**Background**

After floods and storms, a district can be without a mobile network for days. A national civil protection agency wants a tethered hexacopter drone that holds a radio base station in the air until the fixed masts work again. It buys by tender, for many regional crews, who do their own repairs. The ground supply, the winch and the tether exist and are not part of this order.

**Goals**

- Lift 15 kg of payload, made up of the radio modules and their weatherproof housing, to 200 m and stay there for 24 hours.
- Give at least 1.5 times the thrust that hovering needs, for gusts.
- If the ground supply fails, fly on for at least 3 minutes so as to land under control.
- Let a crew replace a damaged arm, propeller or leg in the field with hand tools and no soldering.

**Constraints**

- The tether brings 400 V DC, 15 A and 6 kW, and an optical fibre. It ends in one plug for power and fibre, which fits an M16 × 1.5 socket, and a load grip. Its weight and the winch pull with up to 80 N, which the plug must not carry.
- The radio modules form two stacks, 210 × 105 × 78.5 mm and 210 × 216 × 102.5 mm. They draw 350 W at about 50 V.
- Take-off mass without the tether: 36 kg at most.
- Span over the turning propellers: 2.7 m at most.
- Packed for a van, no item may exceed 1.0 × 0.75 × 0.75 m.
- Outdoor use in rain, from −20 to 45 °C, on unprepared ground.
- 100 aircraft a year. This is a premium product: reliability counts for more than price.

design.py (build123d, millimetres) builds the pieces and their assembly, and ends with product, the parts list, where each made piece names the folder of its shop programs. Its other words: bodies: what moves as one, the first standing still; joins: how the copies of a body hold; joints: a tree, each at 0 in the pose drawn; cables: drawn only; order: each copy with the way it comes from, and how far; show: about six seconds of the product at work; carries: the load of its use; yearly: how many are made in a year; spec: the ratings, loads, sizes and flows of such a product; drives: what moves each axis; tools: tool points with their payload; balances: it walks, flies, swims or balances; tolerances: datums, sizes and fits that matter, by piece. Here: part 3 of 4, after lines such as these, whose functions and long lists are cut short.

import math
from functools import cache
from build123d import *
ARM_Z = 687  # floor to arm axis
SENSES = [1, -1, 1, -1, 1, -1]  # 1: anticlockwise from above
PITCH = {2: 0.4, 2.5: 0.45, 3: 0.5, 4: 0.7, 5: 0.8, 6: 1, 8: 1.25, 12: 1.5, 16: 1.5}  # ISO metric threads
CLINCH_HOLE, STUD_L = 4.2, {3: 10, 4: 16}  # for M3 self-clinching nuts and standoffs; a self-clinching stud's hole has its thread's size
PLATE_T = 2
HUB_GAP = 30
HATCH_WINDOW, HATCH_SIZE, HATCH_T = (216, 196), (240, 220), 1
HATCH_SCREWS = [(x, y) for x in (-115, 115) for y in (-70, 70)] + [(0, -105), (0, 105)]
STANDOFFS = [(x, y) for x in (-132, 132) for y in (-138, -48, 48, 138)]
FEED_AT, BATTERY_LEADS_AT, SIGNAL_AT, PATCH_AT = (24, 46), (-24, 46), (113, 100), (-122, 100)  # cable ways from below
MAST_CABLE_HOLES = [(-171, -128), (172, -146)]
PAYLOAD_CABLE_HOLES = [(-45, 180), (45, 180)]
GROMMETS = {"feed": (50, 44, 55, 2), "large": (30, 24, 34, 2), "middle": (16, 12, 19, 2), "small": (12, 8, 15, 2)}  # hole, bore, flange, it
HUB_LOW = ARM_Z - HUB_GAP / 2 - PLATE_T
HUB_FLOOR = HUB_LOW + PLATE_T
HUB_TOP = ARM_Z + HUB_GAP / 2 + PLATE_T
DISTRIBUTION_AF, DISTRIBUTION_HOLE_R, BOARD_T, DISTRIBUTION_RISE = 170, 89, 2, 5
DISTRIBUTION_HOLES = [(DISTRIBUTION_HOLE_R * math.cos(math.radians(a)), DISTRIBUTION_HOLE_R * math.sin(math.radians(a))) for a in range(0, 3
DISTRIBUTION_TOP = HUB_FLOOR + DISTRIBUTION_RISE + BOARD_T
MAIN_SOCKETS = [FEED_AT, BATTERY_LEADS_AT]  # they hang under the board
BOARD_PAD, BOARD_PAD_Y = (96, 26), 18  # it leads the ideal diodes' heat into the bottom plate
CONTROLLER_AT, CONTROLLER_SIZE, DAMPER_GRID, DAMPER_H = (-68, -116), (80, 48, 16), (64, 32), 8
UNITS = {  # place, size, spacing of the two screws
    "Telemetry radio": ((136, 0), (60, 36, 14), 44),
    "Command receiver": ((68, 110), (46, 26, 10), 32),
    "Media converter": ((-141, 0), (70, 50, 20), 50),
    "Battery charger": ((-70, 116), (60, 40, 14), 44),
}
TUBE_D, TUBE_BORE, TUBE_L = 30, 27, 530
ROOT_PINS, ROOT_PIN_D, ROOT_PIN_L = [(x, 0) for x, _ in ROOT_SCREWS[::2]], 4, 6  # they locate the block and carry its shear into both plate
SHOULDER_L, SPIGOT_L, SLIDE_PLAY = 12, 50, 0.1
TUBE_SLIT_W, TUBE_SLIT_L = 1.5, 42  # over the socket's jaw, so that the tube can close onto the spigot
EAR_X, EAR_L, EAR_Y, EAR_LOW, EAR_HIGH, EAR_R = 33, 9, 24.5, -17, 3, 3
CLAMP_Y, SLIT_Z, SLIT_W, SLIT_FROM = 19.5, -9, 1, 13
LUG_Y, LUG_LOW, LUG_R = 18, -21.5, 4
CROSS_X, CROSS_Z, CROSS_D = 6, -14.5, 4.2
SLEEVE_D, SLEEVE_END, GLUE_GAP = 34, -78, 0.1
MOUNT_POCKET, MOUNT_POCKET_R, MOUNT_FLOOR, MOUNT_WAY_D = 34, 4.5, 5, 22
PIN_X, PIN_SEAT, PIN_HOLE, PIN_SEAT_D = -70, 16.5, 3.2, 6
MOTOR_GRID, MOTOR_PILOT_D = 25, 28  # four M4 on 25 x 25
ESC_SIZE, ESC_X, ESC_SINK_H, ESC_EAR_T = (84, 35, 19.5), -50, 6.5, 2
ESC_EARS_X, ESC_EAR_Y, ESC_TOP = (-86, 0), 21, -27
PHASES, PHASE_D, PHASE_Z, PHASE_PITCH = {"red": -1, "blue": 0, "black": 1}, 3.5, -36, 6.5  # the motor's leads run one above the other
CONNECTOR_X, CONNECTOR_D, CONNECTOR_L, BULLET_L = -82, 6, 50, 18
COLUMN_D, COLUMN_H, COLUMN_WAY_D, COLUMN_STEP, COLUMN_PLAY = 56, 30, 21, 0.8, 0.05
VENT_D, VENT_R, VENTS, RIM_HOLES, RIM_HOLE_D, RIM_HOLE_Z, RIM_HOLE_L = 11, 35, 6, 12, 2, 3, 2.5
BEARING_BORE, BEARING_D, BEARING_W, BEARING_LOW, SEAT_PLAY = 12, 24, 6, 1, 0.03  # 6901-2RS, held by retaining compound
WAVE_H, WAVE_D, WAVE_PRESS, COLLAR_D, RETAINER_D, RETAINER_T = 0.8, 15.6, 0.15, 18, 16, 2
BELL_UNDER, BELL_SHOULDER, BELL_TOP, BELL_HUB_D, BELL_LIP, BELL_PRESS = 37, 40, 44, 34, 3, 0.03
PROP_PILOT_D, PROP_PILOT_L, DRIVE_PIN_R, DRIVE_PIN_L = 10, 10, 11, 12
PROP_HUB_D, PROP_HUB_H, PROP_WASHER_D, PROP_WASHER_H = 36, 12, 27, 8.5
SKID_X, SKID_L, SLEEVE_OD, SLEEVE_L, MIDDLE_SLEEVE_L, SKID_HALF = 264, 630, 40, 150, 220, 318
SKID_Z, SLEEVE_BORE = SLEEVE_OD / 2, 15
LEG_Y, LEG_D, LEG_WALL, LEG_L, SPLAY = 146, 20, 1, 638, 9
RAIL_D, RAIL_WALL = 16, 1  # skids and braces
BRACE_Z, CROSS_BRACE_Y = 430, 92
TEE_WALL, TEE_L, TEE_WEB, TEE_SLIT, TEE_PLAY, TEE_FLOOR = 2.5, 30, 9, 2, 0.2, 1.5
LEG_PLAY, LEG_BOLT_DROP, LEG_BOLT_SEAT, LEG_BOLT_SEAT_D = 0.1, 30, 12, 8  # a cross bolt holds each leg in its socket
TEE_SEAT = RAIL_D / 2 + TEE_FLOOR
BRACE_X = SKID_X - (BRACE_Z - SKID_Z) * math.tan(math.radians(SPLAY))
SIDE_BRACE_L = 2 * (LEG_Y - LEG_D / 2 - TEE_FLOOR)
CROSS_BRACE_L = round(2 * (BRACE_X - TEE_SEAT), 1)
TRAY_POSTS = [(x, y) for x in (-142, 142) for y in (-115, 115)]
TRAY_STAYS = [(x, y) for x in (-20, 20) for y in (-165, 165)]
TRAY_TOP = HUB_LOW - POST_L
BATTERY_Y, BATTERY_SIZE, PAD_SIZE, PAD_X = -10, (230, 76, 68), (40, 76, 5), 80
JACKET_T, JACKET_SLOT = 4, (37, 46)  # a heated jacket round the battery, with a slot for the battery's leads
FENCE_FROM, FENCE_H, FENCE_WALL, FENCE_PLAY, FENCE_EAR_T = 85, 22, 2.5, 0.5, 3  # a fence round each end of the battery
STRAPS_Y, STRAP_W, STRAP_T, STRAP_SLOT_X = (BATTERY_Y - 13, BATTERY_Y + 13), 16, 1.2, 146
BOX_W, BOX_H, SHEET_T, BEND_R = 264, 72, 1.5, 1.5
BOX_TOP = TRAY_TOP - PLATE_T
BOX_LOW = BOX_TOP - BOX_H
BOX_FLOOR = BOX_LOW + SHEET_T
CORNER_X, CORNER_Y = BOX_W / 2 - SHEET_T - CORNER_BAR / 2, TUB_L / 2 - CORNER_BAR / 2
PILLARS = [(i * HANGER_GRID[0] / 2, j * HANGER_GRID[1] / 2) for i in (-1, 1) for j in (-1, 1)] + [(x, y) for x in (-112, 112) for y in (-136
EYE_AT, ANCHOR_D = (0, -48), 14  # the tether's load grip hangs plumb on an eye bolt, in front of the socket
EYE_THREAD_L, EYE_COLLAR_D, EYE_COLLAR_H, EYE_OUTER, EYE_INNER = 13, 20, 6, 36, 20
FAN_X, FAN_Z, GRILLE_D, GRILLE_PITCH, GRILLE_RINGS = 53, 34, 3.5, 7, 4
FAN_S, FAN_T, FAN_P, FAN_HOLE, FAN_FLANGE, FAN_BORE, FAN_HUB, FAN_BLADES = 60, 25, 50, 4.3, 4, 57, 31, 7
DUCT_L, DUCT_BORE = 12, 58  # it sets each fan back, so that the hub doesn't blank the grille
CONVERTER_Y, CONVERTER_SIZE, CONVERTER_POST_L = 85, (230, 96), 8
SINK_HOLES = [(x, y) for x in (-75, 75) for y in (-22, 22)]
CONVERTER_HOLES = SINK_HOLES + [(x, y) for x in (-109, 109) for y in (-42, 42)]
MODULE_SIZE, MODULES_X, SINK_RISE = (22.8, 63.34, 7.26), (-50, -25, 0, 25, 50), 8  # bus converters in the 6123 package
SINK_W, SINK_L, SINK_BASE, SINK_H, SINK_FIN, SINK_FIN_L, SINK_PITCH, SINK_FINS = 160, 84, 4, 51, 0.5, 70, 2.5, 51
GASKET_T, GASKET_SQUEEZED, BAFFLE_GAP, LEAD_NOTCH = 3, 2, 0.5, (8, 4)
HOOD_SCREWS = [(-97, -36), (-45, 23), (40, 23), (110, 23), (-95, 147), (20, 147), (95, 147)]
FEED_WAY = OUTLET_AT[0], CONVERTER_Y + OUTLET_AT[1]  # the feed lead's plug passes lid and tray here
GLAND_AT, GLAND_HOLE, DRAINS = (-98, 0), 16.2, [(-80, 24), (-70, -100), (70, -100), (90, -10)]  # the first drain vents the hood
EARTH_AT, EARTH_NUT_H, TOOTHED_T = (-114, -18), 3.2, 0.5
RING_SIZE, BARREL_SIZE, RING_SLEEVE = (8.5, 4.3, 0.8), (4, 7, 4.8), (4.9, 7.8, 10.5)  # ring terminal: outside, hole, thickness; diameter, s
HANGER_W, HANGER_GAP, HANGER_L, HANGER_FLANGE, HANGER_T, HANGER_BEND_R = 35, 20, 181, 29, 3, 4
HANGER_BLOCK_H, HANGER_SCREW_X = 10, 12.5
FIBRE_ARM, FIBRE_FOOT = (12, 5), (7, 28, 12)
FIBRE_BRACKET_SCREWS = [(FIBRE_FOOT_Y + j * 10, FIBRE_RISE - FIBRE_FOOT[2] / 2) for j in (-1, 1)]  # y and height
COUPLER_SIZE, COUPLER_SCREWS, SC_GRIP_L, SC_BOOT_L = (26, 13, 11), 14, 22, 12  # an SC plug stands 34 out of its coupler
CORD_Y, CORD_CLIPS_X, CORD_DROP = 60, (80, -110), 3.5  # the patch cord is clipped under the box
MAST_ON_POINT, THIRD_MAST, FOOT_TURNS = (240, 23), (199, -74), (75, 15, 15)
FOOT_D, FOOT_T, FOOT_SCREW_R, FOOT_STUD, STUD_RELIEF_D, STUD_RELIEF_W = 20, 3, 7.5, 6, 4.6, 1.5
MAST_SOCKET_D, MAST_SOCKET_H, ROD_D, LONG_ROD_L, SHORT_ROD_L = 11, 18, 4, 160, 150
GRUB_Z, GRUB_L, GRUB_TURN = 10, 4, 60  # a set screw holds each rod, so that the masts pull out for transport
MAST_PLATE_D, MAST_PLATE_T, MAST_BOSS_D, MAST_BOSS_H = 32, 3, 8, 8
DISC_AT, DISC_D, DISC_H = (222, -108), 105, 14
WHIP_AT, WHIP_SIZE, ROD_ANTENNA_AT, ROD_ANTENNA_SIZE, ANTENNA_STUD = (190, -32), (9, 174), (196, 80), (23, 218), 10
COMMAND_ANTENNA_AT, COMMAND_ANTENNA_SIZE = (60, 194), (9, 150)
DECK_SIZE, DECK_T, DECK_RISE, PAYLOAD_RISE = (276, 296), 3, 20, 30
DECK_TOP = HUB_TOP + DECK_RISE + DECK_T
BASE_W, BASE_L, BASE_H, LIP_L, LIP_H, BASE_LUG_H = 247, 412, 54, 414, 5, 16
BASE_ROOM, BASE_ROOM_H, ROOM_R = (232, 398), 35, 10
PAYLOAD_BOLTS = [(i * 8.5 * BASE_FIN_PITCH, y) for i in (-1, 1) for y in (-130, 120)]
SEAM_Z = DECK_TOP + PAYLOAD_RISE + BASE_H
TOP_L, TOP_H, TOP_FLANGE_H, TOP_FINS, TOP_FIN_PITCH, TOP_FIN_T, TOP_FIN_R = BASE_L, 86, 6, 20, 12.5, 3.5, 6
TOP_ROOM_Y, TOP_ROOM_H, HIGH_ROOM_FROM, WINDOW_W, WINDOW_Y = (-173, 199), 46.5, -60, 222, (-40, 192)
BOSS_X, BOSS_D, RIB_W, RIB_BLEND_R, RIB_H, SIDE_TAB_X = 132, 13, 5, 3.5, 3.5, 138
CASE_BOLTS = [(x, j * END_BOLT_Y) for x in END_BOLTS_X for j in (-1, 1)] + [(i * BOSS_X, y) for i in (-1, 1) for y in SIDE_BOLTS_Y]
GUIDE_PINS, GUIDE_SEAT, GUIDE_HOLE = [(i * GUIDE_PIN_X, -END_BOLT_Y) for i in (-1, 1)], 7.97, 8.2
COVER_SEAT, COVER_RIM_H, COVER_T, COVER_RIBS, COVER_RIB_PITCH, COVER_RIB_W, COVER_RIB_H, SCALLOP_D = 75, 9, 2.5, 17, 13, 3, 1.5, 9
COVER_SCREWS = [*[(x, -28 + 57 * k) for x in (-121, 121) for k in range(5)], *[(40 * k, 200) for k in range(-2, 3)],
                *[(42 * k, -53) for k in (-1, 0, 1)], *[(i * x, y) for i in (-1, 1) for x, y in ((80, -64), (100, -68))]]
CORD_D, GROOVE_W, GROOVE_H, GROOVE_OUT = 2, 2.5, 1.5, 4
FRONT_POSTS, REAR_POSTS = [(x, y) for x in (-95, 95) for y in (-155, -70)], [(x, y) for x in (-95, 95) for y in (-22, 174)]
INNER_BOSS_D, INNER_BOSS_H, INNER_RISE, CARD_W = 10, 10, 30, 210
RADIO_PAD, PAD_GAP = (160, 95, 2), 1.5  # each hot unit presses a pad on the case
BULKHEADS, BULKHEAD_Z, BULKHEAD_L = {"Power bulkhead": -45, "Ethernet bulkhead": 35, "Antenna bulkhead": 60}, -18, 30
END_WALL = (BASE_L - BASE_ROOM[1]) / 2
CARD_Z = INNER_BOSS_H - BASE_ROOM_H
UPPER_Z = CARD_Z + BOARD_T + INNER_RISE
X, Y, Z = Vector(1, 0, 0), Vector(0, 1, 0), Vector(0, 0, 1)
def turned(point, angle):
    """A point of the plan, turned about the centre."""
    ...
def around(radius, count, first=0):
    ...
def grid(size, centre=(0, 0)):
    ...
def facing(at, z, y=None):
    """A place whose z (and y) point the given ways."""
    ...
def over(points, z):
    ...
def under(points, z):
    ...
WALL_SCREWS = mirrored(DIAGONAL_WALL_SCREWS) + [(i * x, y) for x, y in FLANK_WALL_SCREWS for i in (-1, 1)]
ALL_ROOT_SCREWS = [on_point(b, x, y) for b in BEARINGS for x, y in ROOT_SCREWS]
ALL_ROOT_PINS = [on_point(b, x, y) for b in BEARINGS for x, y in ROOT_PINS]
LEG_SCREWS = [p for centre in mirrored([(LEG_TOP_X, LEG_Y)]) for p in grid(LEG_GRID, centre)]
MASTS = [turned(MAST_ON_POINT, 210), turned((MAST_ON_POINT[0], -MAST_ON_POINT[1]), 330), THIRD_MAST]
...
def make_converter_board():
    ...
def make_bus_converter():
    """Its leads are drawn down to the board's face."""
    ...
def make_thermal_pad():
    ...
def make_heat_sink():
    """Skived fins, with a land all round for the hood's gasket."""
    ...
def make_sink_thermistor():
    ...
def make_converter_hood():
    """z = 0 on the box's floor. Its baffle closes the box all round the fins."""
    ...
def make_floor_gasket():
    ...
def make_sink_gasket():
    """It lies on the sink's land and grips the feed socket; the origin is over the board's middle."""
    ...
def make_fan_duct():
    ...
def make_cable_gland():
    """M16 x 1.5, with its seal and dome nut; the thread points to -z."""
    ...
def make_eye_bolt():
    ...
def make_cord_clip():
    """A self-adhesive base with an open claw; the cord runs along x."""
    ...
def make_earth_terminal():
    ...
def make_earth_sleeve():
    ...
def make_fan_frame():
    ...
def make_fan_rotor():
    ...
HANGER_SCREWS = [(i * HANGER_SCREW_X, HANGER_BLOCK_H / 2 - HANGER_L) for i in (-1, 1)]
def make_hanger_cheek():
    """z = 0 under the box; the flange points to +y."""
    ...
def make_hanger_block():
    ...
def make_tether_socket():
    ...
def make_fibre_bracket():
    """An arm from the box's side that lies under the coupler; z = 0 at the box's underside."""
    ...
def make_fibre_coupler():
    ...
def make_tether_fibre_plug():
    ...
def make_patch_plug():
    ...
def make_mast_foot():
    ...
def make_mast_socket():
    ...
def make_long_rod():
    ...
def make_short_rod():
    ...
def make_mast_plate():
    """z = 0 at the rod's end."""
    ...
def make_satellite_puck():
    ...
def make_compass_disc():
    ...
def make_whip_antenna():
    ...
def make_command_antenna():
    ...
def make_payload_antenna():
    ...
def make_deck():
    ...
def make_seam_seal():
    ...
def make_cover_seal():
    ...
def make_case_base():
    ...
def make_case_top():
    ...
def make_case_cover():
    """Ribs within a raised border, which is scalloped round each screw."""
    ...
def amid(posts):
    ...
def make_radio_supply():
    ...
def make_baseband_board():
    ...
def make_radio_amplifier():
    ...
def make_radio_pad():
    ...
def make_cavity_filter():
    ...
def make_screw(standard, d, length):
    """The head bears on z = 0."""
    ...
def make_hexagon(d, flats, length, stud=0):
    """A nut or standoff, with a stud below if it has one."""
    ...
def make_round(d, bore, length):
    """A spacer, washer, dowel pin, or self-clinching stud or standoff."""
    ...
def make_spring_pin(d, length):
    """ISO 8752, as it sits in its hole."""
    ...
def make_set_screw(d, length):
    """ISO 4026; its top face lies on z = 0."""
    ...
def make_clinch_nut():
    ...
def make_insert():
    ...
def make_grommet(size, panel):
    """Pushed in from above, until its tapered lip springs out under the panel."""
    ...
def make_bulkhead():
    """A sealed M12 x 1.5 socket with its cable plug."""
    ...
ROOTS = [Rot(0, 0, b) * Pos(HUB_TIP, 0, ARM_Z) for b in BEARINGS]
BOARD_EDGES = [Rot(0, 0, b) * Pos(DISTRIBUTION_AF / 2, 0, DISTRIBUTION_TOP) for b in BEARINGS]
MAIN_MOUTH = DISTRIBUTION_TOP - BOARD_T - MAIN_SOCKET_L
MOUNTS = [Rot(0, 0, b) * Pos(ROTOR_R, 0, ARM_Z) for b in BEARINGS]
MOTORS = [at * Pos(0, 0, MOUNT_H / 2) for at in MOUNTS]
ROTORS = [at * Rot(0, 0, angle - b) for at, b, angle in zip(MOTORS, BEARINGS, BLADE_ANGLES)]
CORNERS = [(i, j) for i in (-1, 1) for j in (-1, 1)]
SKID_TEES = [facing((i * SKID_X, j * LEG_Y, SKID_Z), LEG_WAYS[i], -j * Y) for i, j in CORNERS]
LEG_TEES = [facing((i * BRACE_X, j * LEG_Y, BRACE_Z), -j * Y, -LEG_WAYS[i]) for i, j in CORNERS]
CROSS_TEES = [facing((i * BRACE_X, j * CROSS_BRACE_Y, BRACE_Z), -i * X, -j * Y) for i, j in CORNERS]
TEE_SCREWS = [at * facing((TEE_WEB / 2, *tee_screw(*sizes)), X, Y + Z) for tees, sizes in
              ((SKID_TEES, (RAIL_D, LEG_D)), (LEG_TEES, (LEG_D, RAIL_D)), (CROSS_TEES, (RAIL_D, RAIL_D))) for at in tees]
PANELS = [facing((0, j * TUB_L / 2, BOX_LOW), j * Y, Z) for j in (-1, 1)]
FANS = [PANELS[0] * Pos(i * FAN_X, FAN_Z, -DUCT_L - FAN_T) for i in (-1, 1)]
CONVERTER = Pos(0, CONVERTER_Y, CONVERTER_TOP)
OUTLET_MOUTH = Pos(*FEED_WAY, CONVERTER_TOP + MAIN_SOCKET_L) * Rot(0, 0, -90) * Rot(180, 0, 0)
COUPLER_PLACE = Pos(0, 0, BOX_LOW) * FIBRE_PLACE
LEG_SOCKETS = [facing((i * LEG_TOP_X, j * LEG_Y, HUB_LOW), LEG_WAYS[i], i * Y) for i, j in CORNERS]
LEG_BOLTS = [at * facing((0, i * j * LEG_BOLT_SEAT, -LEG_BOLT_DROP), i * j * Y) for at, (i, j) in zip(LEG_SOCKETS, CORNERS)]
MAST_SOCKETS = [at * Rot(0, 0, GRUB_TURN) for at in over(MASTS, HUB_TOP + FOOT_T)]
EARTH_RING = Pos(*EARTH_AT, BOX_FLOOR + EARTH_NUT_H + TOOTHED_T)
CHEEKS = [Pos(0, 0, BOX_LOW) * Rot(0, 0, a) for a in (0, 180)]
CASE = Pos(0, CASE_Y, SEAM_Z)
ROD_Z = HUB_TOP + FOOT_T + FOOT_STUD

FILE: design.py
MAST_TOPS = [ROD_Z + length + MAST_PLATE_T for length in (LONG_ROD_L, SHORT_ROD_L, SHORT_ROD_L)]
EARS = [[(x, y) for y in (-ESC_EAR_Y, ESC_EAR_Y)] for x in ESC_EARS_X]
LEAD_VENTS = [turned((VENT_R, 0), -sense * 60) for sense in SENSES]
BEARING_PLACES = over([(0, 0)], BEARING_LOW) + over([(0, 0)], COLUMN_H - BEARING_W)


def on(frames, *places):
    return [frame * place for frame in frames for place in places]


PLACES = {
    "Bottom plate": [Pos(0, 0, HUB_LOW)],
    "Top plate": [Pos(0, 0, HUB_TOP - PLATE_T)],
    "Hatch": [Pos(0, 0, HUB_TOP)],
    "Hatch nut": under(HATCH_SCREWS, HUB_TOP - PLATE_T),
    "Hatch screw, thread lock": over(HATCH_SCREWS, HUB_TOP + HATCH_T),
    "Diagonal wall": [Pos(0, 0, ARM_Z) * Rot(*turn) for turn in ((0, 0, 0), (180, 0, 0), (0, 180, 0), (0, 0, 180))],
    "Flank wall": [Pos(0, 0, ARM_Z) * Rot(0, 0, a) for a in (0, 180)],
    "Wall screw": under(WALL_SCREWS, HUB_LOW) + over(WALL_SCREWS, HUB_TOP),
    "Hub standoff": over(STANDOFFS, HUB_FLOOR),
    "Root block": ROOTS,
    "Root pin": under(ALL_ROOT_PINS, HUB_LOW) + over(ALL_ROOT_PINS, HUB_TOP),
    "Root socket": on(ROOTS, Pos(SHOULDER_L + SPIGOT_L, 0, 0)),
    "Root plug": on(ROOTS, Pos(SHOULDER_L + SPIGOT_L, 0, 0)),
    "Root screw, thread lock": under(ALL_ROOT_SCREWS, HUB_LOW) + over(ALL_ROOT_SCREWS, HUB_TOP),
    "Frame screw, thread lock": under(STANDOFFS, HUB_LOW) + over(LEG_SCREWS + TRAY_POSTS + TRAY_STAYS, HUB_FLOOR),
    "Feed grommet": over([FEED_WAY], TRAY_TOP),
    "Large grommet": over([PATCH_AT], HUB_FLOOR),
    "Middle grommet": over([SIGNAL_AT], HUB_FLOOR) + over(PAYLOAD_CABLE_HOLES, HUB_TOP),
    "Small grommet": over(MAST_CABLE_HOLES, HUB_TOP),
    "Distribution board": [Pos(0, 0, DISTRIBUTION_TOP - BOARD_T)],
    "Power socket": BOARD_EDGES,
    "Power plug": BOARD_EDGES,
    "Main socket": [*over(MAIN_SOCKETS, MAIN_MOUTH), OUTLET_MOUTH],
    "Main plug": [*over(MAIN_SOCKETS, MAIN_MOUTH), OUTLET_MOUTH],
    "Board pad": over([(0, BOARD_PAD_Y)], HUB_FLOOR),
    "Board spacer": over(DISTRIBUTION_HOLES, HUB_FLOOR),
    "Board screw": under(DISTRIBUTION_HOLES, HUB_LOW),
    "Board nut": over(DISTRIBUTION_HOLES, DISTRIBUTION_TOP),
    "Damper": over(DAMPERS, HUB_FLOOR),
    "Flight controller": over([CONTROLLER_AT], HUB_FLOOR + DAMPER_H),
    **{name: over([unit[0]], HUB_FLOOR) for name, unit in UNITS.items()},
    "Unit screw, thread lock": under(DAMPERS + UNIT_SCREWS, HUB_LOW),
    "Whip antenna": over([WHIP_AT], HUB_LOW),
    "Payload antenna": over([ROD_ANTENNA_AT], HUB_LOW),
    "Command antenna": over([COMMAND_ANTENNA_AT], HUB_LOW),
    "Antenna nut": over([WHIP_AT, ROD_ANTENNA_AT, COMMAND_ANTENNA_AT], HUB_FLOOR),

    "Arm socket": ROOTS,
    "Cross bolt, thread lock": on(ROOTS, facing((CROSS_X, LUG_Y, CROSS_Z), Y)),
    "Clamp screw, thread lock": on(ROOTS, *under([(EAR_X, -CLAMP_Y), (EAR_X, CLAMP_Y)], EAR_LOW)),
    "Arm tube": on(ROOTS, facing((SHOULDER_L, 0, 0), X, Y)),
    "Lead guide": on(MOUNTS, Pos(PIN_X, 0, 0)),
    "Motor mount": MOUNTS,
    "Controller bracket": MOUNTS,
    "Bracket insert": on(MOUNTS, Pos(PIN_X, 0, -SLEEVE_D / 2)),
    "Pin screw, thread lock": on(MOUNTS, Pos(PIN_X, 0, PIN_SEAT)),
    "Speed controller": MOUNTS,
    "Controller sink": MOUNTS,
    "Ear screw": on(MOUNTS, *under(EARS[0], ESC_TOP - ESC_EAR_T)),
    "Bracket screw, thread lock": on(MOUNTS, *under(EARS[1], ESC_TOP - ESC_EAR_T)),
    **{f"{colour.title()} phase connector": [at * facing((CONNECTOR_X, y, PHASE_Z - k * PHASE_PITCH), X, (0, y, 0)) for at, (_, y) in zip(MOUNTS, LEAD_VENTS)]
       for colour, k in PHASES.items()},

    "Stator carrier": MOTORS,
    "Motor screw, thread lock": on(MOTORS, *under(grid((MOTOR_GRID, MOTOR_GRID)), -MOUNT_FLOOR)),
    "Stator core": MOTORS,
    "Stator winding": MOTORS,
    "Bearing outer ring": on(MOTORS, *BEARING_PLACES),
    "Bearing inner ring": on(ROTORS, *BEARING_PLACES),
    "Wave washer": on(ROTORS, Pos(0, 0, COLUMN_H - WAVE_PRESS)),
    "Shaft": ROTORS,
    "Bell": ROTORS,
    "Magnet ring": ROTORS,
    "Drive pin": on(ROTORS, *over(around(DRIVE_PIN_R, 2), BELL_UNDER + DRIVE_PIN_L)),
    "Retainer": on(ROTORS, Pos(0, 0, BEARING_LOW - RETAINER_T)),
    "Retainer screw, thread lock": on(ROTORS, *under([(0, 0)], BEARING_LOW - RETAINER_T)),
    "Anticlockwise propeller": on(ROTORS[::2], Pos(0, 0, BELL_TOP + PROP_HUB_H / 2)),
    "Clockwise propeller": on(ROTORS[1::2], Pos(0, 0, BELL_TOP + PROP_HUB_H / 2)),
    "Propeller washer": on(ROTORS, Pos(0, 0, BELL_TOP + PROP_HUB_H)),
    "Propeller screw, thread lock": on(ROTORS, Pos(0, 0, BELL_TOP + PROP_HUB_H + PROP_WASHER_H)),

    "Leg socket": LEG_SOCKETS,
    "Leg bolt": LEG_BOLTS,
    "Leg nut": on(LEG_BOLTS, *under([(0, 0)], -2 * LEG_BOLT_SEAT)),
    "Leg": on(SKID_TEES, Pos(0, 0, TEE_SEAT)),
    "Skid tee": SKID_TEES,
    "Leg tee": LEG_TEES,
    "Cross tee": CROSS_TEES,
    "Tee screw": TEE_SCREWS,
    "Tee nut": on(TEE_SCREWS, *under([(0, 0)], -TEE_WEB)),
    "Skid": [facing((i * SKID_X, -SKID_L / 2, SKID_Z), Y) for i in (-1, 1)],
    "Side brace": [facing((i * BRACE_X, -SIDE_BRACE_L / 2, BRACE_Z), Y) for i in (-1, 1)],
    "Cross brace": [facing((-CROSS_BRACE_L / 2, j * CROSS_BRACE_Y, BRACE_Z), X) for j in (-1, 1)],
    "Black sleeve": [facing((i * SKID_X, -SKID_HALF, SKID_Z), Y) for i in (-1, 1)],

    "Red sleeve": [facing((i * SKID_X, SKID_HALF, SKID_Z), -Y) for i in (-1, 1)],
    "Middle sleeve": [facing((i * SKID_X, -MIDDLE_SLEEVE_L / 2, SKID_Z), Y) for i in (-1, 1)],

    "Tray": [Pos(0, 0, BOX_TOP)],
    "Tray post": over(TRAY_POSTS, TRAY_TOP),
    "Tray stay": over(TRAY_STAYS, TRAY_TOP),
    "Tray screw, thread lock": under(TRAY_POSTS + TRAY_STAYS, BOX_TOP),
    "Battery pad": over([(-PAD_X, BATTERY_Y), (PAD_X, BATTERY_Y)], TRAY_TOP),
    "Battery fence": [Pos(0, BATTERY_Y, TRAY_TOP) * Rot(0, 0, a) for a in (0, 180)],
    "Fence stud": over(ALL_FENCE_STUDS, BOX_TOP),
    "Fence nut": over(ALL_FENCE_STUDS, TRAY_TOP + FENCE_EAR_T),
    "Battery": [Pos(0, BATTERY_Y, TRAY_TOP + PAD_SIZE[2] + JACKET_T)],
    "Battery jacket": [Pos(0, BATTERY_Y, TRAY_TOP + PAD_SIZE[2])],
    "Strap": over([(0, y) for y in STRAPS_Y], TRAY_TOP),
    "Box tub": [Pos(0, 0, BOX_LOW)],
    "Tab nut": on(PANELS, *under(PANEL_SCREWS[-1:], -SHEET_T)),
    "Front panel": PANELS[:1],
    "Rear panel": PANELS[1:],
    "Converter hood": [Pos(0, 0, BOX_FLOOR)],
    "Floor gasket": [Pos(0, 0, BOX_FLOOR)],
    "Sink gasket": [CONVERTER * Pos(0, 0, SINK_RISE + SINK_BASE + GASKET_SQUEEZED - GASKET_T)],
    "Hood screw": under(HOOD_SCREWS, BOX_LOW),
    "Cable gland": under([GLAND_AT], BOX_LOW),
    "Gland nut": over([GLAND_AT], BOX_FLOOR),
    "Earth stud": over([EARTH_AT], BOX_LOW),
    "Earth nut": over([EARTH_AT], BOX_FLOOR),
    "Earth washer": over([EARTH_AT], BOX_FLOOR + EARTH_NUT_H),
    "Earth terminal": [EARTH_RING],
    "Earth sleeve": [EARTH_RING],
    "Earth lock nut": [EARTH_RING * Pos(0, 0, RING_SIZE[2]) * Rot(0, 0, 30)],
    "Box lid": [Pos(0, 0, BOX_TOP - SHEET_T)],
    "Corner bar": over([(i * CORNER_X, j * CORNER_Y) for i, j in CORNERS], BOX_LOW),
    "Box screw, thread lock": [facing((i * BOX_W / 2, j * CORNER_Y, BOX_LOW + BOX_H / 2), i * X) for i, j in CORNERS] + on(PANELS, *over(PANEL_SCREWS, SHEET_T)),
    "Box pillar": over(PILLARS, BOX_FLOOR),
    "Pillar screw, thread lock": under(PILLARS[4:], BOX_LOW) + over([*PILLARS, EYE_AT], TRAY_TOP),
    "Fan duct": on(FANS, Pos(0, 0, FAN_T)),
    "Fan frame": FANS,
    "Fan rotor": FANS,
    "Fan screw": on(PANELS[:1], *over(FAN_SCREWS, SHEET_T)),
    "Fan nut": [PANELS[0] * facing((x, z, -DUCT_L - FAN_FLANGE), -Z, (x - math.copysign(FAN_X, x), z - FAN_Z, 0)) for x, z in FAN_SCREWS],
    "Converter board": [CONVERTER * Pos(0, 0, -BOARD_T)],
    "Converter standoff": over(CONVERTER_POSTS, BOX_LOW),
    "Converter screw, thread lock": on([CONVERTER], *over(CONVERTER_HOLES[4:], 0)),
    "Bus converter": on([CONVERTER], *over([(x, 0) for x in MODULES_X], 0)),
    "Thermal pad": [CONVERTER * Pos(0, 0, MODULE_SIZE[2])],
    "Sink standoff": on([CONVERTER], *over(SINK_HOLES, 0)),
    "Heat sink": [CONVERTER * Pos(0, 0, SINK_RISE)],
    "Sink thermistor": [CONVERTER * facing((MODULES_X[-1] + SINK_PITCH / 2, SINK_FIN_L / 2, SINK_RISE + SINK_BASE + 8), -Y)],
    "Sink screw, thread lock": on([CONVERTER], *over(SINK_HOLES, SINK_RISE + SINK_BASE)),
    "Hanger cheek": CHEEKS,
    "Cheek screw, thread lock": under(PILLARS[:4], BOX_LOW - HANGER_T),
    "Hanger block": [Pos(0, 0, BOX_LOW - HANGER_L)],
    "Hanger screw, thread lock": on(CHEEKS, *[facing((x, HANGER_GAP / 2 + HANGER_T, z), Y) for x, z in HANGER_SCREWS]),
    "Anchor pillar": over([EYE_AT], BOX_FLOOR),
    "Eye bolt": under([EYE_AT], BOX_LOW),
    "Tether socket": [Pos(0, 0, BOX_LOW - HANGER_L)],
    "Fibre bracket": [Pos(0, 0, BOX_LOW)],
    "Fibre screw": [facing((BOX_W / 2 - SHEET_T, y, BOX_LOW + z), -X) for y, z in FIBRE_BRACKET_SCREWS],
    "Fibre coupler": [COUPLER_PLACE],
    "Coupler screw, thread lock": on([COUPLER_PLACE], *under([(i * COUPLER_SCREWS / 2, 0) for i in (-1, 1)], -FIBRE_ARM[1])),
    "Tether fibre plug": [COUPLER_PLACE * Pos(-COUPLER_SIZE[0] / 2, 0, 0) * Rot(0, 0, 180)],
    "Patch plug": [COUPLER_PLACE * Pos(COUPLER_SIZE[0] / 2, 0, 0)],
    "Cord clip": under([(x, CORD_Y) for x in CORD_CLIPS_X], BOX_LOW),

    "Mast foot": [at * Rot(0, 0, turn) for at, turn in zip(over(MASTS, HUB_TOP), FOOT_TURNS)],
    "Foot screw, thread lock": over(FOOT_SCREWS, HUB_TOP + FOOT_T),
    "Mast socket": MAST_SOCKETS,
    "Mast set screw, thread lock": on(MAST_SOCKETS, facing((ROD_D / 2 + GRUB_L, 0, GRUB_Z), X)),
    "Long rod": over(MASTS[:1], ROD_Z),
    "Short rod": over(MASTS[1:], ROD_Z),
    "Mast plate": [Pos(x, y, z - MAST_PLATE_T) for (x, y), z in zip(MASTS, MAST_TOPS)],
    "Satellite puck": over(MASTS[:1], MAST_TOPS[0]),
    "Compass disc": over([DISC_AT], MAST_TOPS[1]),

    "Deck standoff": over(STANDOFFS, HUB_TOP),
    "Deck": [Pos(0, 0, DECK_TOP - DECK_T)],
    "Deck screw, thread lock": over(STANDOFFS, DECK_TOP),
    "Payload spacer": on([CASE], *over(PAYLOAD_BOLTS, DECK_TOP - SEAM_Z)),
    "Payload bolt, thread lock": on([CASE], *under(PAYLOAD_BOLTS, DECK_TOP - DECK_T - SEAM_Z)),
    "Case base": [CASE],
    "Case top": [CASE],
    "Case cover": [CASE * Pos(0, 0, COVER_SEAT)],
    "Seam seal": [CASE * Pos(0, 0, CORD_D / 2 - GROOVE_H)],
    "Cover seal": [CASE * Pos(0, 0, COVER_SEAT + CORD_D / 2 - GROOVE_H)],
    "Case bolt, thread lock": on([CASE], *[facing((x, y, TOP_FLANGE_H), Z, (x, 0, 0) if abs(x) == BOSS_X else (0, y, 0)) for x, y in CASE_BOLTS]),
    "Guide pin": on([CASE], *over(GUIDE_PINS, -14)),
    "Cover screw, thread lock": on([CASE], *over(COVER_SCREWS, COVER_SEAT + COVER_T)),
    **{name: [CASE * facing((x, BASE_L / 2, BULKHEAD_Z), Y, Z)] for name, x in BULKHEADS.items()},
    "Radio supply": [CASE * Pos(0, 0, CARD_Z)],
    "Baseband board": [CASE * Pos(0, 0, CARD_Z)],
    "Radio standoff": on([CASE], *over(FRONT_POSTS + REAR_POSTS, CARD_Z + BOARD_T)),
    "Radio amplifier": [CASE * Pos(0, 0, UPPER_Z)],
    "Radio pad": on([CASE], *over([amid(FRONT_POSTS), amid(REAR_POSTS)], -BASE_ROOM_H), Pos(*amid(FRONT_POSTS), TOP_ROOM_H - PAD_GAP)),
    "Cavity filter": [CASE * Pos(0, 0, UPPER_Z)],
    "Radio screw, thread lock": on([CASE], *over(FRONT_POSTS + REAR_POSTS, UPPER_Z + 3)),
}


def copies(name, piece):
    return [at * piece for at in PLACES[name]]


SCREWS = {  # standard, thread, length
    "Hatch screw, thread lock": ("ISO7380", 3, 5),
    "Wall screw": ("TAPPING", 2.9, 9.5),
    "Root screw, thread lock": ("ISO4762", 4, 8),
    "Frame screw, thread lock": ("ISO4762", 4, 8),
    "Board screw": ("ISO4762", 3, 14),
    "Unit screw, thread lock": ("ISO7380", 3, 6),
    "Cross bolt, thread lock": ("ISO7380", 4, 35),
    "Clamp screw, thread lock": ("ISO4762", 4, 16),
    "Pin screw, thread lock": ("ISO4762", 3, 40),
    "Ear screw": ("TAPPING", 2.9, 9.5),
    "Bracket screw, thread lock": ("ISO4762", 3, 20),
    "Motor screw, thread lock": ("ISO4762", 4, 12),
    "Retainer screw, thread lock": ("ISO4762", 4, 8),
    "Propeller screw, thread lock": ("ISO4762", 6, 20),
    "Tee screw": ("ISO4762", 3, 14),
    "Tray screw, thread lock": ("ISO4762", 4, 8),
    "Box screw, thread lock": ("ISO7380", 3, 6),
    "Pillar screw, thread lock": ("ISO7380", 4, 8),
    "Cheek screw, thread lock": ("ISO7380", 4, 12),
    "Hood screw": ("TAPPING", 2.9, 9.5),
    "Leg bolt": ("ISO7380", 3, 30),
    "Fan screw": ("ISO7045", 4, 25),
    "Converter screw, thread lock": ("ISO7380", 3, 6),
    "Sink screw, thread lock": ("ISO7380", 3, 8),
    "Hanger screw, thread lock": ("ISO4762", 3, 8),
    "Fibre screw": ("TAPPING", 2.9, 9.5),
    "Coupler screw, thread lock": ("ISO7380", 3, 10),
    "Foot screw, thread lock": ("ISO4762", 2, 5),
    "Deck screw, thread lock": ("ISO7380", 4, 8),
    "Payload bolt, thread lock": ("ISO4762", 6, 45),
    "Case bolt, thread lock": ("ISO4762", 8, 20),
    "Cover screw, thread lock": ("ISO7380", 3, 6),
    "Radio screw, thread lock": ("ISO4762", 4, 8),
}

if __name__ == "__main__":
    assembly = Compound(children=[
        *copies("Bottom plate", make_bottom_plate()),  # Bottom plate
        *copies("Top plate", make_top_plate()),  # Top plate
        *copies("Hatch", make_hatch()),  # Hatch
        *copies("Hatch nut", make_clinch_nut()),  # Hatch nut
        *copies("Hatch screw, thread lock", make_screw(*SCREWS["Hatch screw, thread lock"])),  # Hatch screw, thread lock
        *copies("Diagonal wall", make_diagonal_wall()),  # Diagonal wall
        *copies("Flank wall", make_flank_wall()),  # Flank wall
        *copies("Wall screw", make_screw(*SCREWS["Wall screw"])),  # Wall screw
        *copies("Hub standoff", make_round(8, 4, HUB_GAP)),  # Hub standoff
        *copies("Root block", make_root_block()),  # Root block
        *copies("Root pin", make_spring_pin(ROOT_PIN_D, ROOT_PIN_L)),  # Root pin
        *copies("Root socket", make_root_socket()),  # Root socket
        *copies("Root plug", make_root_plug()),  # Root plug
        *copies("Root screw, thread lock", make_screw(*SCREWS["Root screw, thread lock"])),  # Root screw, thread lock
        *copies("Frame screw, thread lock", make_screw(*SCREWS["Frame screw, thread lock"])),  # Frame screw, thread lock
        *copies("Large grommet", make_grommet("large", PLATE_T)),  # Large grommet
        *copies("Middle grommet", make_grommet("middle", PLATE_T)),  # Middle grommet
        *copies("Small grommet", make_grommet("small", PLATE_T)),  # Small grommet
        *copies("Feed grommet", make_grommet("feed", PLATE_T)),  # Feed grommet
        *copies("Distribution board", make_distribution_board()),  # Distribution board
        *copies("Power socket", make_power_socket()),  # Power socket
        *copies("Power plug", make_power_plug()),  # Power plug
        *copies("Main socket", make_main_socket()),  # Main socket
        *copies("Main plug", make_main_plug()),  # Main plug
        *copies("Board pad", make_board_pad()),  # Board pad
        *copies("Board spacer", make_round(6, 3.2, DISTRIBUTION_RISE)),  # Board spacer
        *copies("Board screw", make_screw(*SCREWS["Board screw"])),  # Board screw
        *copies("Board nut", make_hexagon(3, 5.5, 4)),  # Board nut
        *copies("Damper", make_damper()),  # Damper
        *copies("Flight controller", make_flight_controller()),  # Flight controller
        *copies("Telemetry radio", make_hub_unit("Telemetry radio")),  # Telemetry radio
        *copies("Command receiver", make_hub_unit("Command receiver")),  # Command receiver
        *copies("Media converter", make_hub_unit("Media converter")),  # Media converter
        *copies("Battery charger", make_hub_unit("Battery charger")),  # Battery charger
        *copies("Unit screw, thread lock", make_screw(*SCREWS["Unit screw, thread lock"])),  # Unit screw, thread lock
        *copies("Whip antenna", make_whip_antenna()),  # Whip antenna
        *copies("Payload antenna", make_payload_antenna()),  # Payload antenna
        *copies("Command antenna", make_command_antenna()),  # Command antenna
        *copies("Antenna nut", make_hexagon(6, 10, 7)),  # Antenna nut
        *copies("Arm socket", make_arm_socket()),  # Arm socket
        *copies("Cross bolt, thread lock", make_screw(*SCREWS["Cross bolt, thread lock"])),  # Cross bolt, thread lock
        *copies("Clamp screw, thread lock", make_screw(*SCREWS["Clamp screw, thread lock"])),  # Clamp screw, thread lock
        *copies("Arm tube", make_arm_tube()),  # Arm tube
        *copies("Lead guide", make_lead_guide()),  # Lead guide
        *copies("Motor mount", make_motor_mount()),  # Motor mount
        *copies("Controller bracket", make_controller_bracket()),  # Controller bracket
        *copies("Bracket insert", make_insert()),  # Bracket insert
        *copies("Pin screw, thread lock", make_screw(*SCREWS["Pin screw, thread lock"])),  # Pin screw, thread lock
        *copies("Speed controller", make_speed_controller()),  # Speed controller
        *copies("Controller sink", make_controller_sink()),  # Controller sink
        *copies("Ear screw", make_screw(*SCREWS["Ear screw"])),  # Ear screw
        *copies("Bracket screw, thread lock", make_screw(*SCREWS["Bracket screw, thread lock"])),  # Bracket screw, thread lock
        *copies("Red phase connector", make_phase_connector()),  # Red phase connector
        *copies("Blue phase connector", make_phase_connector()),  # Blue phase connector
        *copies("Black phase connector", make_phase_connector()),  # Black phase connector
        *copies("Stator carrier", make_stator_carrier()),  # Stator carrier
        *copies("Motor screw, thread lock", make_screw(*SCREWS["Motor screw, thread lock"])),  # Motor screw, thread lock
        *copies("Stator core", make_stator_core()),  # Stator core
        *copies("Stator winding", make_winding()),  # Stator winding
        *copies("Bearing outer ring", make_outer_ring()),  # Bearing outer ring
        *copies("Bearing inner ring", make_inner_ring()),  # Bearing inner ring
        *copies("Wave washer", make_wave_washer()),  # Wave washer
        *copies("Shaft", make_shaft()),  # Shaft
        *copies("Bell", make_bell()),  # Bell
        *copies("Magnet ring", make_magnet_ring()),  # Magnet ring
        *copies("Drive pin", make_spring_pin(3, DRIVE_PIN_L)),  # Drive pin
        *copies("Retainer", make_retainer()),  # Retainer
        *copies("Retainer screw, thread lock", make_screw(*SCREWS["Retainer screw, thread lock"])),  # Retainer screw, thread lock
        *copies("Anticlockwise propeller", make_anticlockwise_propeller()),  # Anticlockwise propeller
        *copies("Clockwise propeller", make_clockwise_propeller()),  # Clockwise propeller
        *copies("Propeller washer", make_propeller_washer()),  # Propeller washer
        *copies("Propeller screw, thread lock", make_screw(*SCREWS["Propeller screw, thread lock"])),  # Propeller screw, thread lock
        *copies("Leg socket", make_leg_socket()),  # Leg socket
        *copies("Leg bolt", make_screw(*SCREWS["Leg bolt"])),  # Leg bolt
        *copies("Leg nut", make_hexagon(3, 5.5, 4)),  # Leg nut
        *copies("Leg", make_leg()),  # Leg
        *copies("Skid tee", make_skid_tee()),  # Skid tee
        *copies("Leg tee", make_leg_tee()),  # Leg tee
        *copies("Cross tee", make_cross_tee()),  # Cross tee
        *copies("Tee screw", make_screw(*SCREWS["Tee screw"])),  # Tee screw
        *copies("Tee nut", make_hexagon(3, 5.5, 4)),  # Tee nut
        *copies("Skid", make_skid()),  # Skid
        *copies("Side brace", make_side_brace()),  # Side brace
        *copies("Cross brace", make_cross_brace()),  # Cross brace
        *copies("Black sleeve", make_end_sleeve()),  # Black sleeve
        *copies("Red sleeve", make_end_sleeve()),  # Red sleeve
        *copies("Middle sleeve", make_middle_sleeve()),  # Middle sleeve
        *copies("Tray", make_tray()),  # Tray
        *copies("Tray post", make_tray_post()),  # Tray post
        *copies("Tray stay", make_tray_stay()),  # Tray stay
        *copies("Tray screw, thread lock", make_screw(*SCREWS["Tray screw, thread lock"])),  # Tray screw, thread lock
        *copies("Battery pad", make_battery_pad()),  # Battery pad
        *copies("Battery fence", make_battery_fence()),  # Battery fence
        *copies("Fence stud", make_round(3, 0, STUD_L[3])),  # Fence stud
        *copies("Fence nut", make_hexagon(3, 5.5, 4)),  # Fence nut
        *copies("Battery jacket", make_battery_jacket()),  # Battery jacket
        *copies("Battery", make_battery()),  # Battery
        *copies("Strap", make_strap()),  # Strap
        *copies("Box tub", make_box_tub()),  # Box tub
        *copies("Tab nut", make_clinch_nut()),  # Tab nut
        *copies("Front panel", make_front_panel()),  # Front panel
        *copies("Rear panel", make_rear_panel()),  # Rear panel
        *copies("Converter hood", make_converter_hood()),  # Converter hood
        *copies("Floor gasket", make_floor_gasket()),  # Floor gasket
        *copies("Sink gasket", make_sink_gasket()),  # Sink gasket
        *copies("Hood screw", make_screw(*SCREWS["Hood screw"])),  # Hood screw
        *copies("Cable gland", make_cable_gland()),  # Cable gland
        *copies("Gland nut", make_hexagon(16, 22, 5)),  # Gland nut
        *copies("Earth stud", make_round(4, 0, STUD_L[4])),  # Earth stud
        *copies("Earth nut", make_hexagon(4, 7, EARTH_NUT_H)),  # Earth nut
        *copies("Earth washer", make_round(8, 4.3, TOOTHED_T)),  # Earth washer
        *copies("Earth terminal", make_earth_terminal()),  # Earth terminal
        *copies("Earth sleeve", make_earth_sleeve()),  # Earth sleeve
        *copies("Earth lock nut", make_hexagon(4, 7, 5)),  # Earth lock nut
        *copies("Box lid", make_box_lid()),  # Box lid
        *copies("Corner bar", make_corner_bar()),  # Corner bar
        *copies("Box screw, thread lock", make_screw(*SCREWS["Box screw, thread lock"])),  # Box screw, thread lock
        *copies("Box pillar", make_box_pillar()),  # Box pillar
        *copies("Pillar screw, thread lock", make_screw(*SCREWS["Pillar screw, thread lock"])),  # Pillar screw, thread lock
        *copies("Fan duct", make_fan_duct()),  # Fan duct
        *copies("Fan frame", make_fan_frame()),  # Fan frame
        *copies("Fan rotor", make_fan_rotor()),  # Fan rotor
        *copies("Fan screw", make_screw(*SCREWS["Fan screw"])),  # Fan screw
        *copies("Fan nut", make_hexagon(4, 7, 5)),  # Fan nut
        *copies("Converter board", make_converter_board()),  # Converter board
        *copies("Converter standoff", make_round(CLINCH_HOLE, 3, CONVERTER_POST_L)),  # Converter standoff
        *copies("Converter screw, thread lock", make_screw(*SCREWS["Converter screw, thread lock"])),  # Converter screw, thread lock
        *copies("Bus converter", make_bus_converter()),  # Bus converter
        *copies("Thermal pad", make_thermal_pad()),  # Thermal pad
        *copies("Sink standoff", make_hexagon(3, 5.5, SINK_RISE, 6)),  # Sink standoff
        *copies("Heat sink", make_heat_sink()),  # Heat sink
        *copies("Sink thermistor", make_sink_thermistor()),  # Sink thermistor
        *copies("Sink screw, thread lock", make_screw(*SCREWS["Sink screw, thread lock"])),  # Sink screw, thread lock
        *copies("Hanger cheek", make_hanger_cheek()),  # Hanger cheek
        *copies("Cheek screw, thread lock", make_screw(*SCREWS["Cheek screw, thread lock"])),  # Cheek screw, thread lock
        *copies("Hanger block", make_hanger_block()),  # Hanger block
        *copies("Hanger screw, thread lock", make_screw(*SCREWS["Hanger screw, thread lock"])),  # Hanger screw, thread lock
        *copies("Anchor pillar", make_anchor_pillar()),  # Anchor pillar
        *copies("Eye bolt", make_eye_bolt()),  # Eye bolt
        *copies("Tether socket", make_tether_socket()),  # Tether socket
        *copies("Fibre bracket", make_fibre_bracket()),  # Fibre bracket
        *copies("Fibre screw", make_screw(*SCREWS["Fibre screw"])),  # Fibre screw
        *copies("Fibre coupler", make_fibre_coupler()),  # Fibre coupler
        *copies("Coupler screw, thread lock", make_screw(*SCREWS["Coupler screw, thread lock"])),  # Coupler screw, thread lock
        *copies("Tether fibre plug", make_tether_fibre_plug()),  # Tether fibre plug
        *copies("Patch plug", make_patch_plug()),  # Patch plug
        *copies("Cord clip", make_cord_clip()),  # Cord clip
        *copies("Mast foot", make_mast_foot()),  # Mast foot
        *copies("Foot screw, thread lock", make_screw(*SCREWS["Foot screw, thread lock"])),  # Foot screw, thread lock
        *copies("Mast socket", make_mast_socket()),  # Mast socket
        *copies("Mast set screw, thread lock", make_set_screw(3, GRUB_L)),  # Mast set screw, thread lock
        *copies("Long rod", make_long_rod()),  # Long rod
        *copies("Short rod", make_short_rod()),  # Short rod
        *copies("Mast plate", make_mast_plate()),  # Mast plate
        *copies("Satellite puck", make_satellite_puck()),  # Satellite puck
        *copies("Compass disc", make_compass_disc()),  # Compass disc
        *copies("Deck standoff", make_hexagon(4, 7, DECK_RISE, 8)),  # Deck standoff
        *copies("Deck", make_deck()),  # Deck
        *copies("Deck screw, thread lock", make_screw(*SCREWS["Deck screw, thread lock"])),  # Deck screw, thread lock
        *copies("Payload spacer", make_round(12, 6.4, PAYLOAD_RISE)),  # Payload spacer
        *copies("Payload bolt, thread lock", make_screw(*SCREWS["Payload bolt, thread lock"])),  # Payload bolt, thread lock
        *copies("Case base", make_case_base()),  # Case base
        *copies("Case top", make_case_top()),  # Case top
        *copies("Case cover", make_case_cover()),  # Case cover
        *copies("Seam seal", make_seam_seal()),  # Seam seal
        *copies("Cover seal", make_cover_seal()),  # Cover seal
        *copies("Case bolt, thread lock", make_screw(*SCREWS["Case bolt, thread lock"])),  # Case bolt, thread lock
        *copies("Guide pin", make_round(8, 0, 40)),  # Guide pin
        *copies("Cover screw, thread lock", make_screw(*SCREWS["Cover screw, thread lock"])),  # Cover screw, thread lock
        *copies("Power bulkhead", make_bulkhead()),  # Power bulkhead
        *copies("Ethernet bulkhead", make_bulkhead()),  # Ethernet bulkhead
        *copies("Antenna bulkhead", make_bulkhead()),  # Antenna bulkhead
        *copies("Radio supply", make_radio_supply()),  # Radio supply
        *copies("Baseband board", make_baseband_board()),  # Baseband board
        *copies("Radio standoff", make_hexagon(4, 7, INNER_RISE, 8)),  # Radio standoff
        *copies("Radio amplifier", make_radio_amplifier()),  # Radio amplifier
        *copies("Radio pad", make_radio_pad()),  # Radio pad
        *copies("Cavity filter", make_cavity_filter()),  # Cavity filter
        *copies("Radio screw, thread lock", make_screw(*SCREWS["Radio screw, thread lock"])),  # Radio screw, thread lock
    ])


# ================================================================ what each piece is
def made(material, finish, *names):
    return {name: {"folder": name.lower().replace(" ", "_"), "material": material, "finish": finish} for name in names}


def bought(name, material, finish, grams, *threads, **more):
    return {"bought": name, "material": material, "finish": finish, "grams": grams, **({"threads": list(threads)} if threads else {}), **more}


def thread(d, first, last, at=(0, 0), male=False):
    return {"male": male, "d": d, "pitch": PITCH[d], "from": [*at, first], "to": [*at, last]}


def unit_threads(spacing):
    return [thread(3, 0, 6, (i * spacing / 2, 0)) for i in (-1, 1)]


def standoff(d, flats, length, stud, grams):
    return bought(f"nickel-plated brass standoff M{d} x {length}, stud {stud}, hexagon {flats}", "brass", "nickel", grams,
                  thread(d, length, length - min(2 * d, length - 2)), thread(d, -1, -stud, male=True))


def carbon_tube(d, bore, length, ends=""):
    return bought(f"roll-wrapped carbon tube {d} x {bore}, twill, cut to {length:g}{ends}", "carbon fibre", "#141414 plastic", round(math.pi / 4 * (d * d - bore * bore) * length * 1.55e-3))


def grommet(size, panel, grams):
    hole, bore = GROMMETS[size][:2]
    return bought(f"push-in EPDM grommet for a {hole} mm hole, {hole} x {bore}, {panel} mm panel", "rubber EPDM", "black rubber", grams)


AL, HARD_AL, SHEET_AL = "aluminium 6061-T6", "aluminium 7075-T6", "aluminium 5052-H32"
BLACK, GREY, RED, WHITE = "#161616 anodised", "#6b6354 anodised", "#a3123a anodised", "white paint"
STATOR = "wound stator 83 x 18, 36 slots, 100 rpm/V, 50 V, 4 N m peak, windings cast in epoxy"
CONTROLLER = "brushless speed controller 60 V 80 A, sealed, with heat sink"
FAN, COUPLER = "axial fan 60 x 60 x 25, 48 V 11 W, 91 m3/h, 350 Pa, IP68", "SC fibre coupler with its two plugs"
RING = "crimp ring terminal M4, blue, 1.5-2.5 mm2"
GLAND = "polyamide cable gland M16 x 1.5 for 5 to 10 mm, with seal and locknut, IP68"

PIECES = {
    **made(AL, BLACK, "Bottom plate", "Top plate", "Hatch", "Stator carrier", "Bell", "Propeller washer", "Leg socket", "Tray", "Tray post", "Hanger block",
           "Mast foot", "Mast plate", "Deck"),
    **made(HARD_AL, BLACK, "Long rod", "Short rod"),
    **made(HARD_AL, GREY, "Root block", "Arm socket", "Motor mount"),
    **made(AL, RED, "Mast socket"),
    **made(AL, "aluminium", "Tray stay", "Box pillar", "Anchor pillar", "Corner bar"),
    **made(AL, WHITE, "Case base", "Case top", "Case cover"),
    **made(SHEET_AL, WHITE, "Box tub", "Front panel", "Rear panel", "Box lid"),
    **made(SHEET_AL, BLACK, "Hanger cheek"),
    **made("aluminium 6063-T6", "aluminium", "Heat sink"),
    **made("stainless steel 303", "stainless steel", "Shaft"),
    **made("stainless steel 304", "stainless steel", "Retainer"),
    **made("PA12", "black plastic", "Diagonal wall", "Flank wall", "Controller bracket", "Skid tee", "Leg tee", "Cross tee", "Lead guide", "Battery fence",
           "Converter hood", "Fan duct", "Fibre bracket"),
    **made("foam", "black foam", "Middle sleeve", "Battery pad", "Floor gasket", "Sink gasket"),  # the gaskets are closed-cell silicone foam
    "Black sleeve": {"folder": "end_sleeve", "material": "foam", "finish": "black foam"},
    "Red sleeve": {"folder": "end_sleeve", "material": "foam", "finish": "#c8403a foam"},
    **made("FR4", "green", "Distribution board", "Converter board"),

    **{name: {"bought": f"{standard} {'' if standard == 'TAPPING' else 'M'}{d}x{length}"} for name, (standard, d, length) in SCREWS.items()},
    **{name: {"bought": "ISO10511 M3"} for name in ("Board nut", "Tee nut", "Leg nut", "Fence nut")},
    **{name: {"bought": "ISO10511 M4"} for name in ("Fan nut", "Earth lock nut")},
    **{name: {"bought": "CLINCH M3"} for name in ("Hatch nut", "Tab nut")},
    "Earth nut": {"bought": "ISO4032 M4"},
    "Antenna nut": {"bought": "ISO7040 M6"},
    "Bracket insert": {"bought": "INSERT M3x6"},
    "Drive pin": bought("slotted spring pin ISO 8752 3 x 12, heavy duty, 6.32 kN", "spring steel", "oiled spring steel", 0.39),
    "Root pin": bought("slotted spring pin ISO 8752 4 x 6, heavy duty, 11.24 kN", "spring steel", "oiled spring steel", 0.35),
    "Fence stud": {"bought": f"STUD M3x{STUD_L[3]}"},
    "Earth stud": {"bought": f"STUD M4x{STUD_L[4]}"},
    "Converter standoff": {"bought": f"STANDOFF M3x{CONVERTER_POST_L}"},
    "Mast set screw, thread lock": {"bought": f"ISO4026 M3x{GRUB_L}"},
    "Earth washer": bought("toothed lock washer DIN 6797 A 4.3", "stainless steel", "stainless steel", 0.13),
    "Eye bolt": bought("eye bolt M6, 75 kg, stainless A2", "stainless steel", "stainless steel", 45, thread(6, -EYE_THREAD_L, 0, male=True)),
    "Cable gland": bought(GLAND, "pa6", "black plastic", 6.4, thread(16, 0, -7, male=True)),
    "Gland nut": bought(GLAND, "pa6", "black plastic", 1.3, thread(16, 0, 5)),
    "Cord clip": bought("self-adhesive cable clip 14 x 14 for 3 mm", "PA66", "black plastic", 0.5),
    "Arm tube": carbon_tube(TUBE_D, TUBE_BORE, TUBE_L, f", one end sized H7 for {SPIGOT_L}, chamfered and slit {TUBE_SLIT_W} x {TUBE_SLIT_L}"),
    "Leg": carbon_tube(LEG_D, LEG_D - 2 * LEG_WALL, LEG_L),
    **{name: carbon_tube(RAIL_D, RAIL_D - 2 * RAIL_WALL, length) for name, length in (("Skid", SKID_L), ("Side brace", SIDE_BRACE_L), ("Cross brace", CROSS_BRACE_L))},
    "Guide pin": {"bought": "ISO2338 8x40"},
    "Bearing outer ring": {"bought": "BEARING 6901"},  # ordered as 2RS, with a rubber contact seal on each side
    "Bearing inner ring": {"bought": "BEARING 6901"},
    "Wave washer": bought("wave spring washer 12.2 x 15.6 x 0.2, free height 1.4, 20 N at 0.8", "spring steel", "steel", 0.12, flexible=True),
    "Hub standoff": bought("aluminium round spacer M4 x 30, threaded, outside 8", "aluminium", RED, 3.24, thread(4, 0, HUB_GAP)),
    "Payload spacer": bought("aluminium round spacer M6 x 30, plain, outside 12", "aluminium", RED, 6.56),
    "Board spacer": bought("aluminium round spacer M3 x 5, plain, outside 6", "aluminium", "aluminium", 0.27),
    "Sink standoff": standoff(3, 5.5, SINK_RISE, 6, 1.8),
    "Deck standoff": standoff(4, 7, DECK_RISE, 8, 7.2),
    "Radio standoff": standoff(4, 7, INNER_RISE, 8, 10.8),
    "Large grommet": grommet("large", PLATE_T, 2.7),
    "Middle grommet": grommet("middle", PLATE_T, 0.8),

    "Small grommet": grommet("small", PLATE_T, 0.6),
    "Feed grommet": grommet("feed", PLATE_T, 4.6),

    "Stator core": bought(STATOR, "electrical steel", "steel", 213),
    "Stator winding": bought(STATOR, "copper, cast in epoxy", "black plastic", 174),
    "Magnet ring": bought("outer rotor ring 91.6 x 84 with 42 N45SH magnets", "steel", "#161616 paint", 150),
    "Anticlockwise propeller": bought("carbon propeller 31 x 11 inch, anticlockwise, 10 mm bore", "carbon fibre", "#141414 plastic", 110),
    "Clockwise propeller": bought("carbon propeller 31 x 11 inch, clockwise, 10 mm bore", "carbon fibre", "#141414 plastic", 110),
    "Speed controller": bought(CONTROLLER, "aluminium, potted", BLACK, 72),
    "Controller sink": bought(CONTROLLER, "aluminium", "aluminium", 38),
    **{f"{colour.title()} phase connector": bought(f"4 mm bullet plug and socket, 80 A, in {colour} sleeves", "brass", f"{colour} plastic", 4) for colour in PHASES},
    "Power socket": bought("XT60PW-F board socket, keyed, 60 A", "PA6, brass", "yellow plastic", 4),
    "Power plug": bought("XT60-M cable plug, keyed, 60 A", "PA6, brass", "yellow plastic", 3),
    "Root socket": bought("blind-mate socket, two 60 A poles and two signal pins, keyed, 18.9 across", "PA6, brass", "black plastic", 9),
    "Root plug": bought("blind-mate plug with floating contacts, two 60 A poles and two signal pins, keyed, 26.9 across", "PA6, brass", "black plastic", 10),
    "Main socket": bought("upright board socket, two 10 mm poles, keyed, 200 A, 400 A for 10 s", "PA6, brass", "black plastic", 36),
    "Main plug": bought("anti-spark cable plug, two 10 mm poles, keyed, 200 A, 400 A for 10 s", "PA6, brass", "black plastic", 34),
    "Board pad": bought("self-adhesive silicone thermal pad 96 x 26 x 6, 3 W/mK", "silicone", "grey rubber", 38),
    "Flight controller": bought("flight controller with three inertial units and barometer, two supply inputs, 12 V 5 W", "aluminium", BLACK, 95,
                                *[thread(3, 0, 6, p) for p in grid(DAMPER_GRID)]),
    "Damper": bought("silicone vibration mount 8 x 8, M3 stud and thread", "silicone", "blue rubber", 1.2, thread(3, 0, 5), thread(3, DAMPER_H, DAMPER_H + 4, male=True)),
    "Telemetry radio": bought("telemetry radio 900 MHz, 12 V 3 W", "aluminium", BLACK, 45, *unit_threads(UNITS["Telemetry radio"][2])),
    "Command receiver": bought("command receiver 2.4 GHz with a switched output, 12 V 1 W", "aluminium", BLACK, 18, *unit_threads(UNITS["Command receiver"][2])),
    "Media converter": bought("fibre to Ethernet media converter, 12 V 3 W", "aluminium", BLACK, 90, *unit_threads(UNITS["Media converter"][2])),
    "Battery charger": bought("balancing charger module for 12 cells, 40 to 60 V in, 48.6 V 1 A out, with cell and temperature data", "aluminium", BLACK, 70,
                              *unit_threads(UNITS["Battery charger"][2])),
    "Command antenna": bought("dipole antenna 2.4 GHz, M6 stud", "TPU", "black plastic", 14, thread(6, 0, ANTENNA_STUD, male=True)),
    "Sink thermistor": bought("NTC thermistor probe 10 kilohm, 1.9 x 12", "stainless steel", "stainless steel", 0.3),
    "Whip antenna": bought("whip antenna 900 MHz, M6 stud", "TPU", "black plastic", 18, thread(6, 0, ANTENNA_STUD, male=True)),
    "Payload antenna": bought("omnidirectional LTE antenna 5 dBi, M6 stud", "glass fibre", "black plastic", 90, thread(6, 0, ANTENNA_STUD, male=True)),
    "Satellite puck": bought("satellite receiver, 5 V 0.5 W", "ABS", "black plastic", 33),
    "Compass disc": bought("satellite receiver with compass, 5 V 1 W", "ABS", "white plastic", 85),
    "Battery": bought("lithium polymer pack 12S 44.4 V 10 Ah 30C, with 300 A fuse, protection board and thermistor", "lithium polymer", "black plastic", 2500),
    "Battery jacket": bought("heated battery jacket, silicone foam 4 mm, 226 x 84 x 76, 50 V 50 W, with thermostat for 15 degrees", "foam", "#5a5a5a foam", 120),
    "Earth terminal": bought(RING, "copper, tinned", "tin", 0.74),
    "Earth sleeve": bought(RING, "pvc", "blue plastic", 0.09),
    "Strap": bought("hook-and-loop battery strap 16 x 500", "nylon webbing", "black fabric", 8, flexible=True),
    "Fan frame": bought(FAN, "pbt, glass-filled", "black plastic", 75),
    "Fan rotor": bought(FAN, "pbt, glass-filled, on a steel ring magnet", "dark grey plastic", 35),
    "Bus converter": bought("isolated bus converter module 400 V to 50 V, 1750 W, 6123 package", "moulded epoxy", "black plastic", 41),
    "Thermal pad": bought("self-adhesive silicone thermal pad 123 x 60 x 1, 6 W/mK", "silicone", "grey rubber", 15),
    "Tether socket": bought("tether socket, two poles and earth, 500 V 20 A, with fibre, keyed, M16 x 1.5", "brass", "nickel", 45,
                            thread(16, 0, HANGER_BLOCK_H, male=True)),
    "Fibre coupler": bought(COUPLER, "PBT", "#4a78b0 plastic", 4, *unit_threads(COUPLER_SCREWS)),
    "Tether fibre plug": bought(COUPLER, "PBT", "#7f9a62 plastic", 2),
    "Patch plug": bought(COUPLER, "PBT", "#c8403a plastic", 5),
    "Seam seal": bought("silicone cord ring 2 mm, 1268 long", "silicone", "black rubber", 4.5),
    "Cover seal": bought("silicone cord ring 2 mm, 916 long", "silicone", "black rubber", 3.3),
    "Radio supply": bought("base station supply module, 48 V 350 W", "aluminium", "aluminium", 700),
    "Baseband board": bought("LTE baseband unit with Ethernet port, 60 W", "aluminium", "aluminium", 1000),
    "Radio amplifier": bought("LTE radio and power amplifier 2 x 40 W", "aluminium", "aluminium", 1600),
    "Radio pad": bought("self-adhesive silicone thermal pad 160 x 95 x 2, 6 W/mK", "silicone", "grey rubber", 90),
    **{name: bought(f"sealed bulkhead socket M12 x 1.5 with its plug, {rating}", "brass", "nickel", 30, thread(12, 0, -END_WALL, male=True))
       for name, rating in zip(BULKHEADS, ("T-coded, 63 V 12 A", "D-coded, 100 Mbit/s", "coaxial, 50 ohm 100 W"))},
    "Cavity filter": bought("LTE cavity duplex filter", "aluminium", "silver", 3600),
}
for bright in ("Case bolt, thread lock", "Cover screw, thread lock", "Payload bolt, thread lock", "Box screw, thread lock", "Fan screw", "Cross bolt, thread lock",
               "Clamp screw, thread lock", "Pin screw, thread lock", "Hanger screw, thread lock", "Earth stud"):
    PIECES[bright].update(material="stainless steel 304", finish="stainless steel")
for dark in ("Wall screw", "Ear screw", "Tee nut", "Leg nut"):
    PIECES[dark].update(finish="blackened steel")
PIECES["Mast foot"]["threads"] = [thread(6, FOOT_T + STUD_RELIEF_W, FOOT_T + FOOT_STUD, male=True)]
PIECES["Mast socket"]["threads"] = [thread(6, 0, FOOT_STUD + 1.5)]


def names(piece, which=None):
    """The names of a piece's copies; which counts from 0."""
    return [f"{piece}-{k + 1}" for k in (range(len(PLACES[piece])) if which is None else which)]


def share(piece, k, of=6):
    """The copies that belong to the k-th arm, side or panel."""
    each = len(PLACES[piece]) // of
    return range(k * each, (k + 1) * each)


def joined(how, piece, host):
    """Each copy of a piece to the copy of the host that it belongs to."""
    each = len(PLACES[piece]) // len(PLACES[host])
    return [[copy, f"{host}-{k // each + 1}", how] for k, copy in enumerate(names(piece))]


def xyz(v):
    return [round(c, 3) + 0 for c in Vector(v)]


ROTOR_PIECES = ["Shaft", "Bell", "Magnet ring", "Drive pin", "Bearing inner ring", "Wave washer", "Retainer", "Retainer screw, thread lock", "Propeller washer",
                "Propeller screw, thread lock"]
PROPELLERS = [f"{'Anticlockwise' if sense > 0 else 'Clockwise'} propeller-{k // 2 + 1}" for k, sense in enumerate(SENSES)]
ROTOR_NAMES, FAN_NAMES = [f"rotor {k + 1}" for k in range(6)], ["fan 1", "fan 2"]
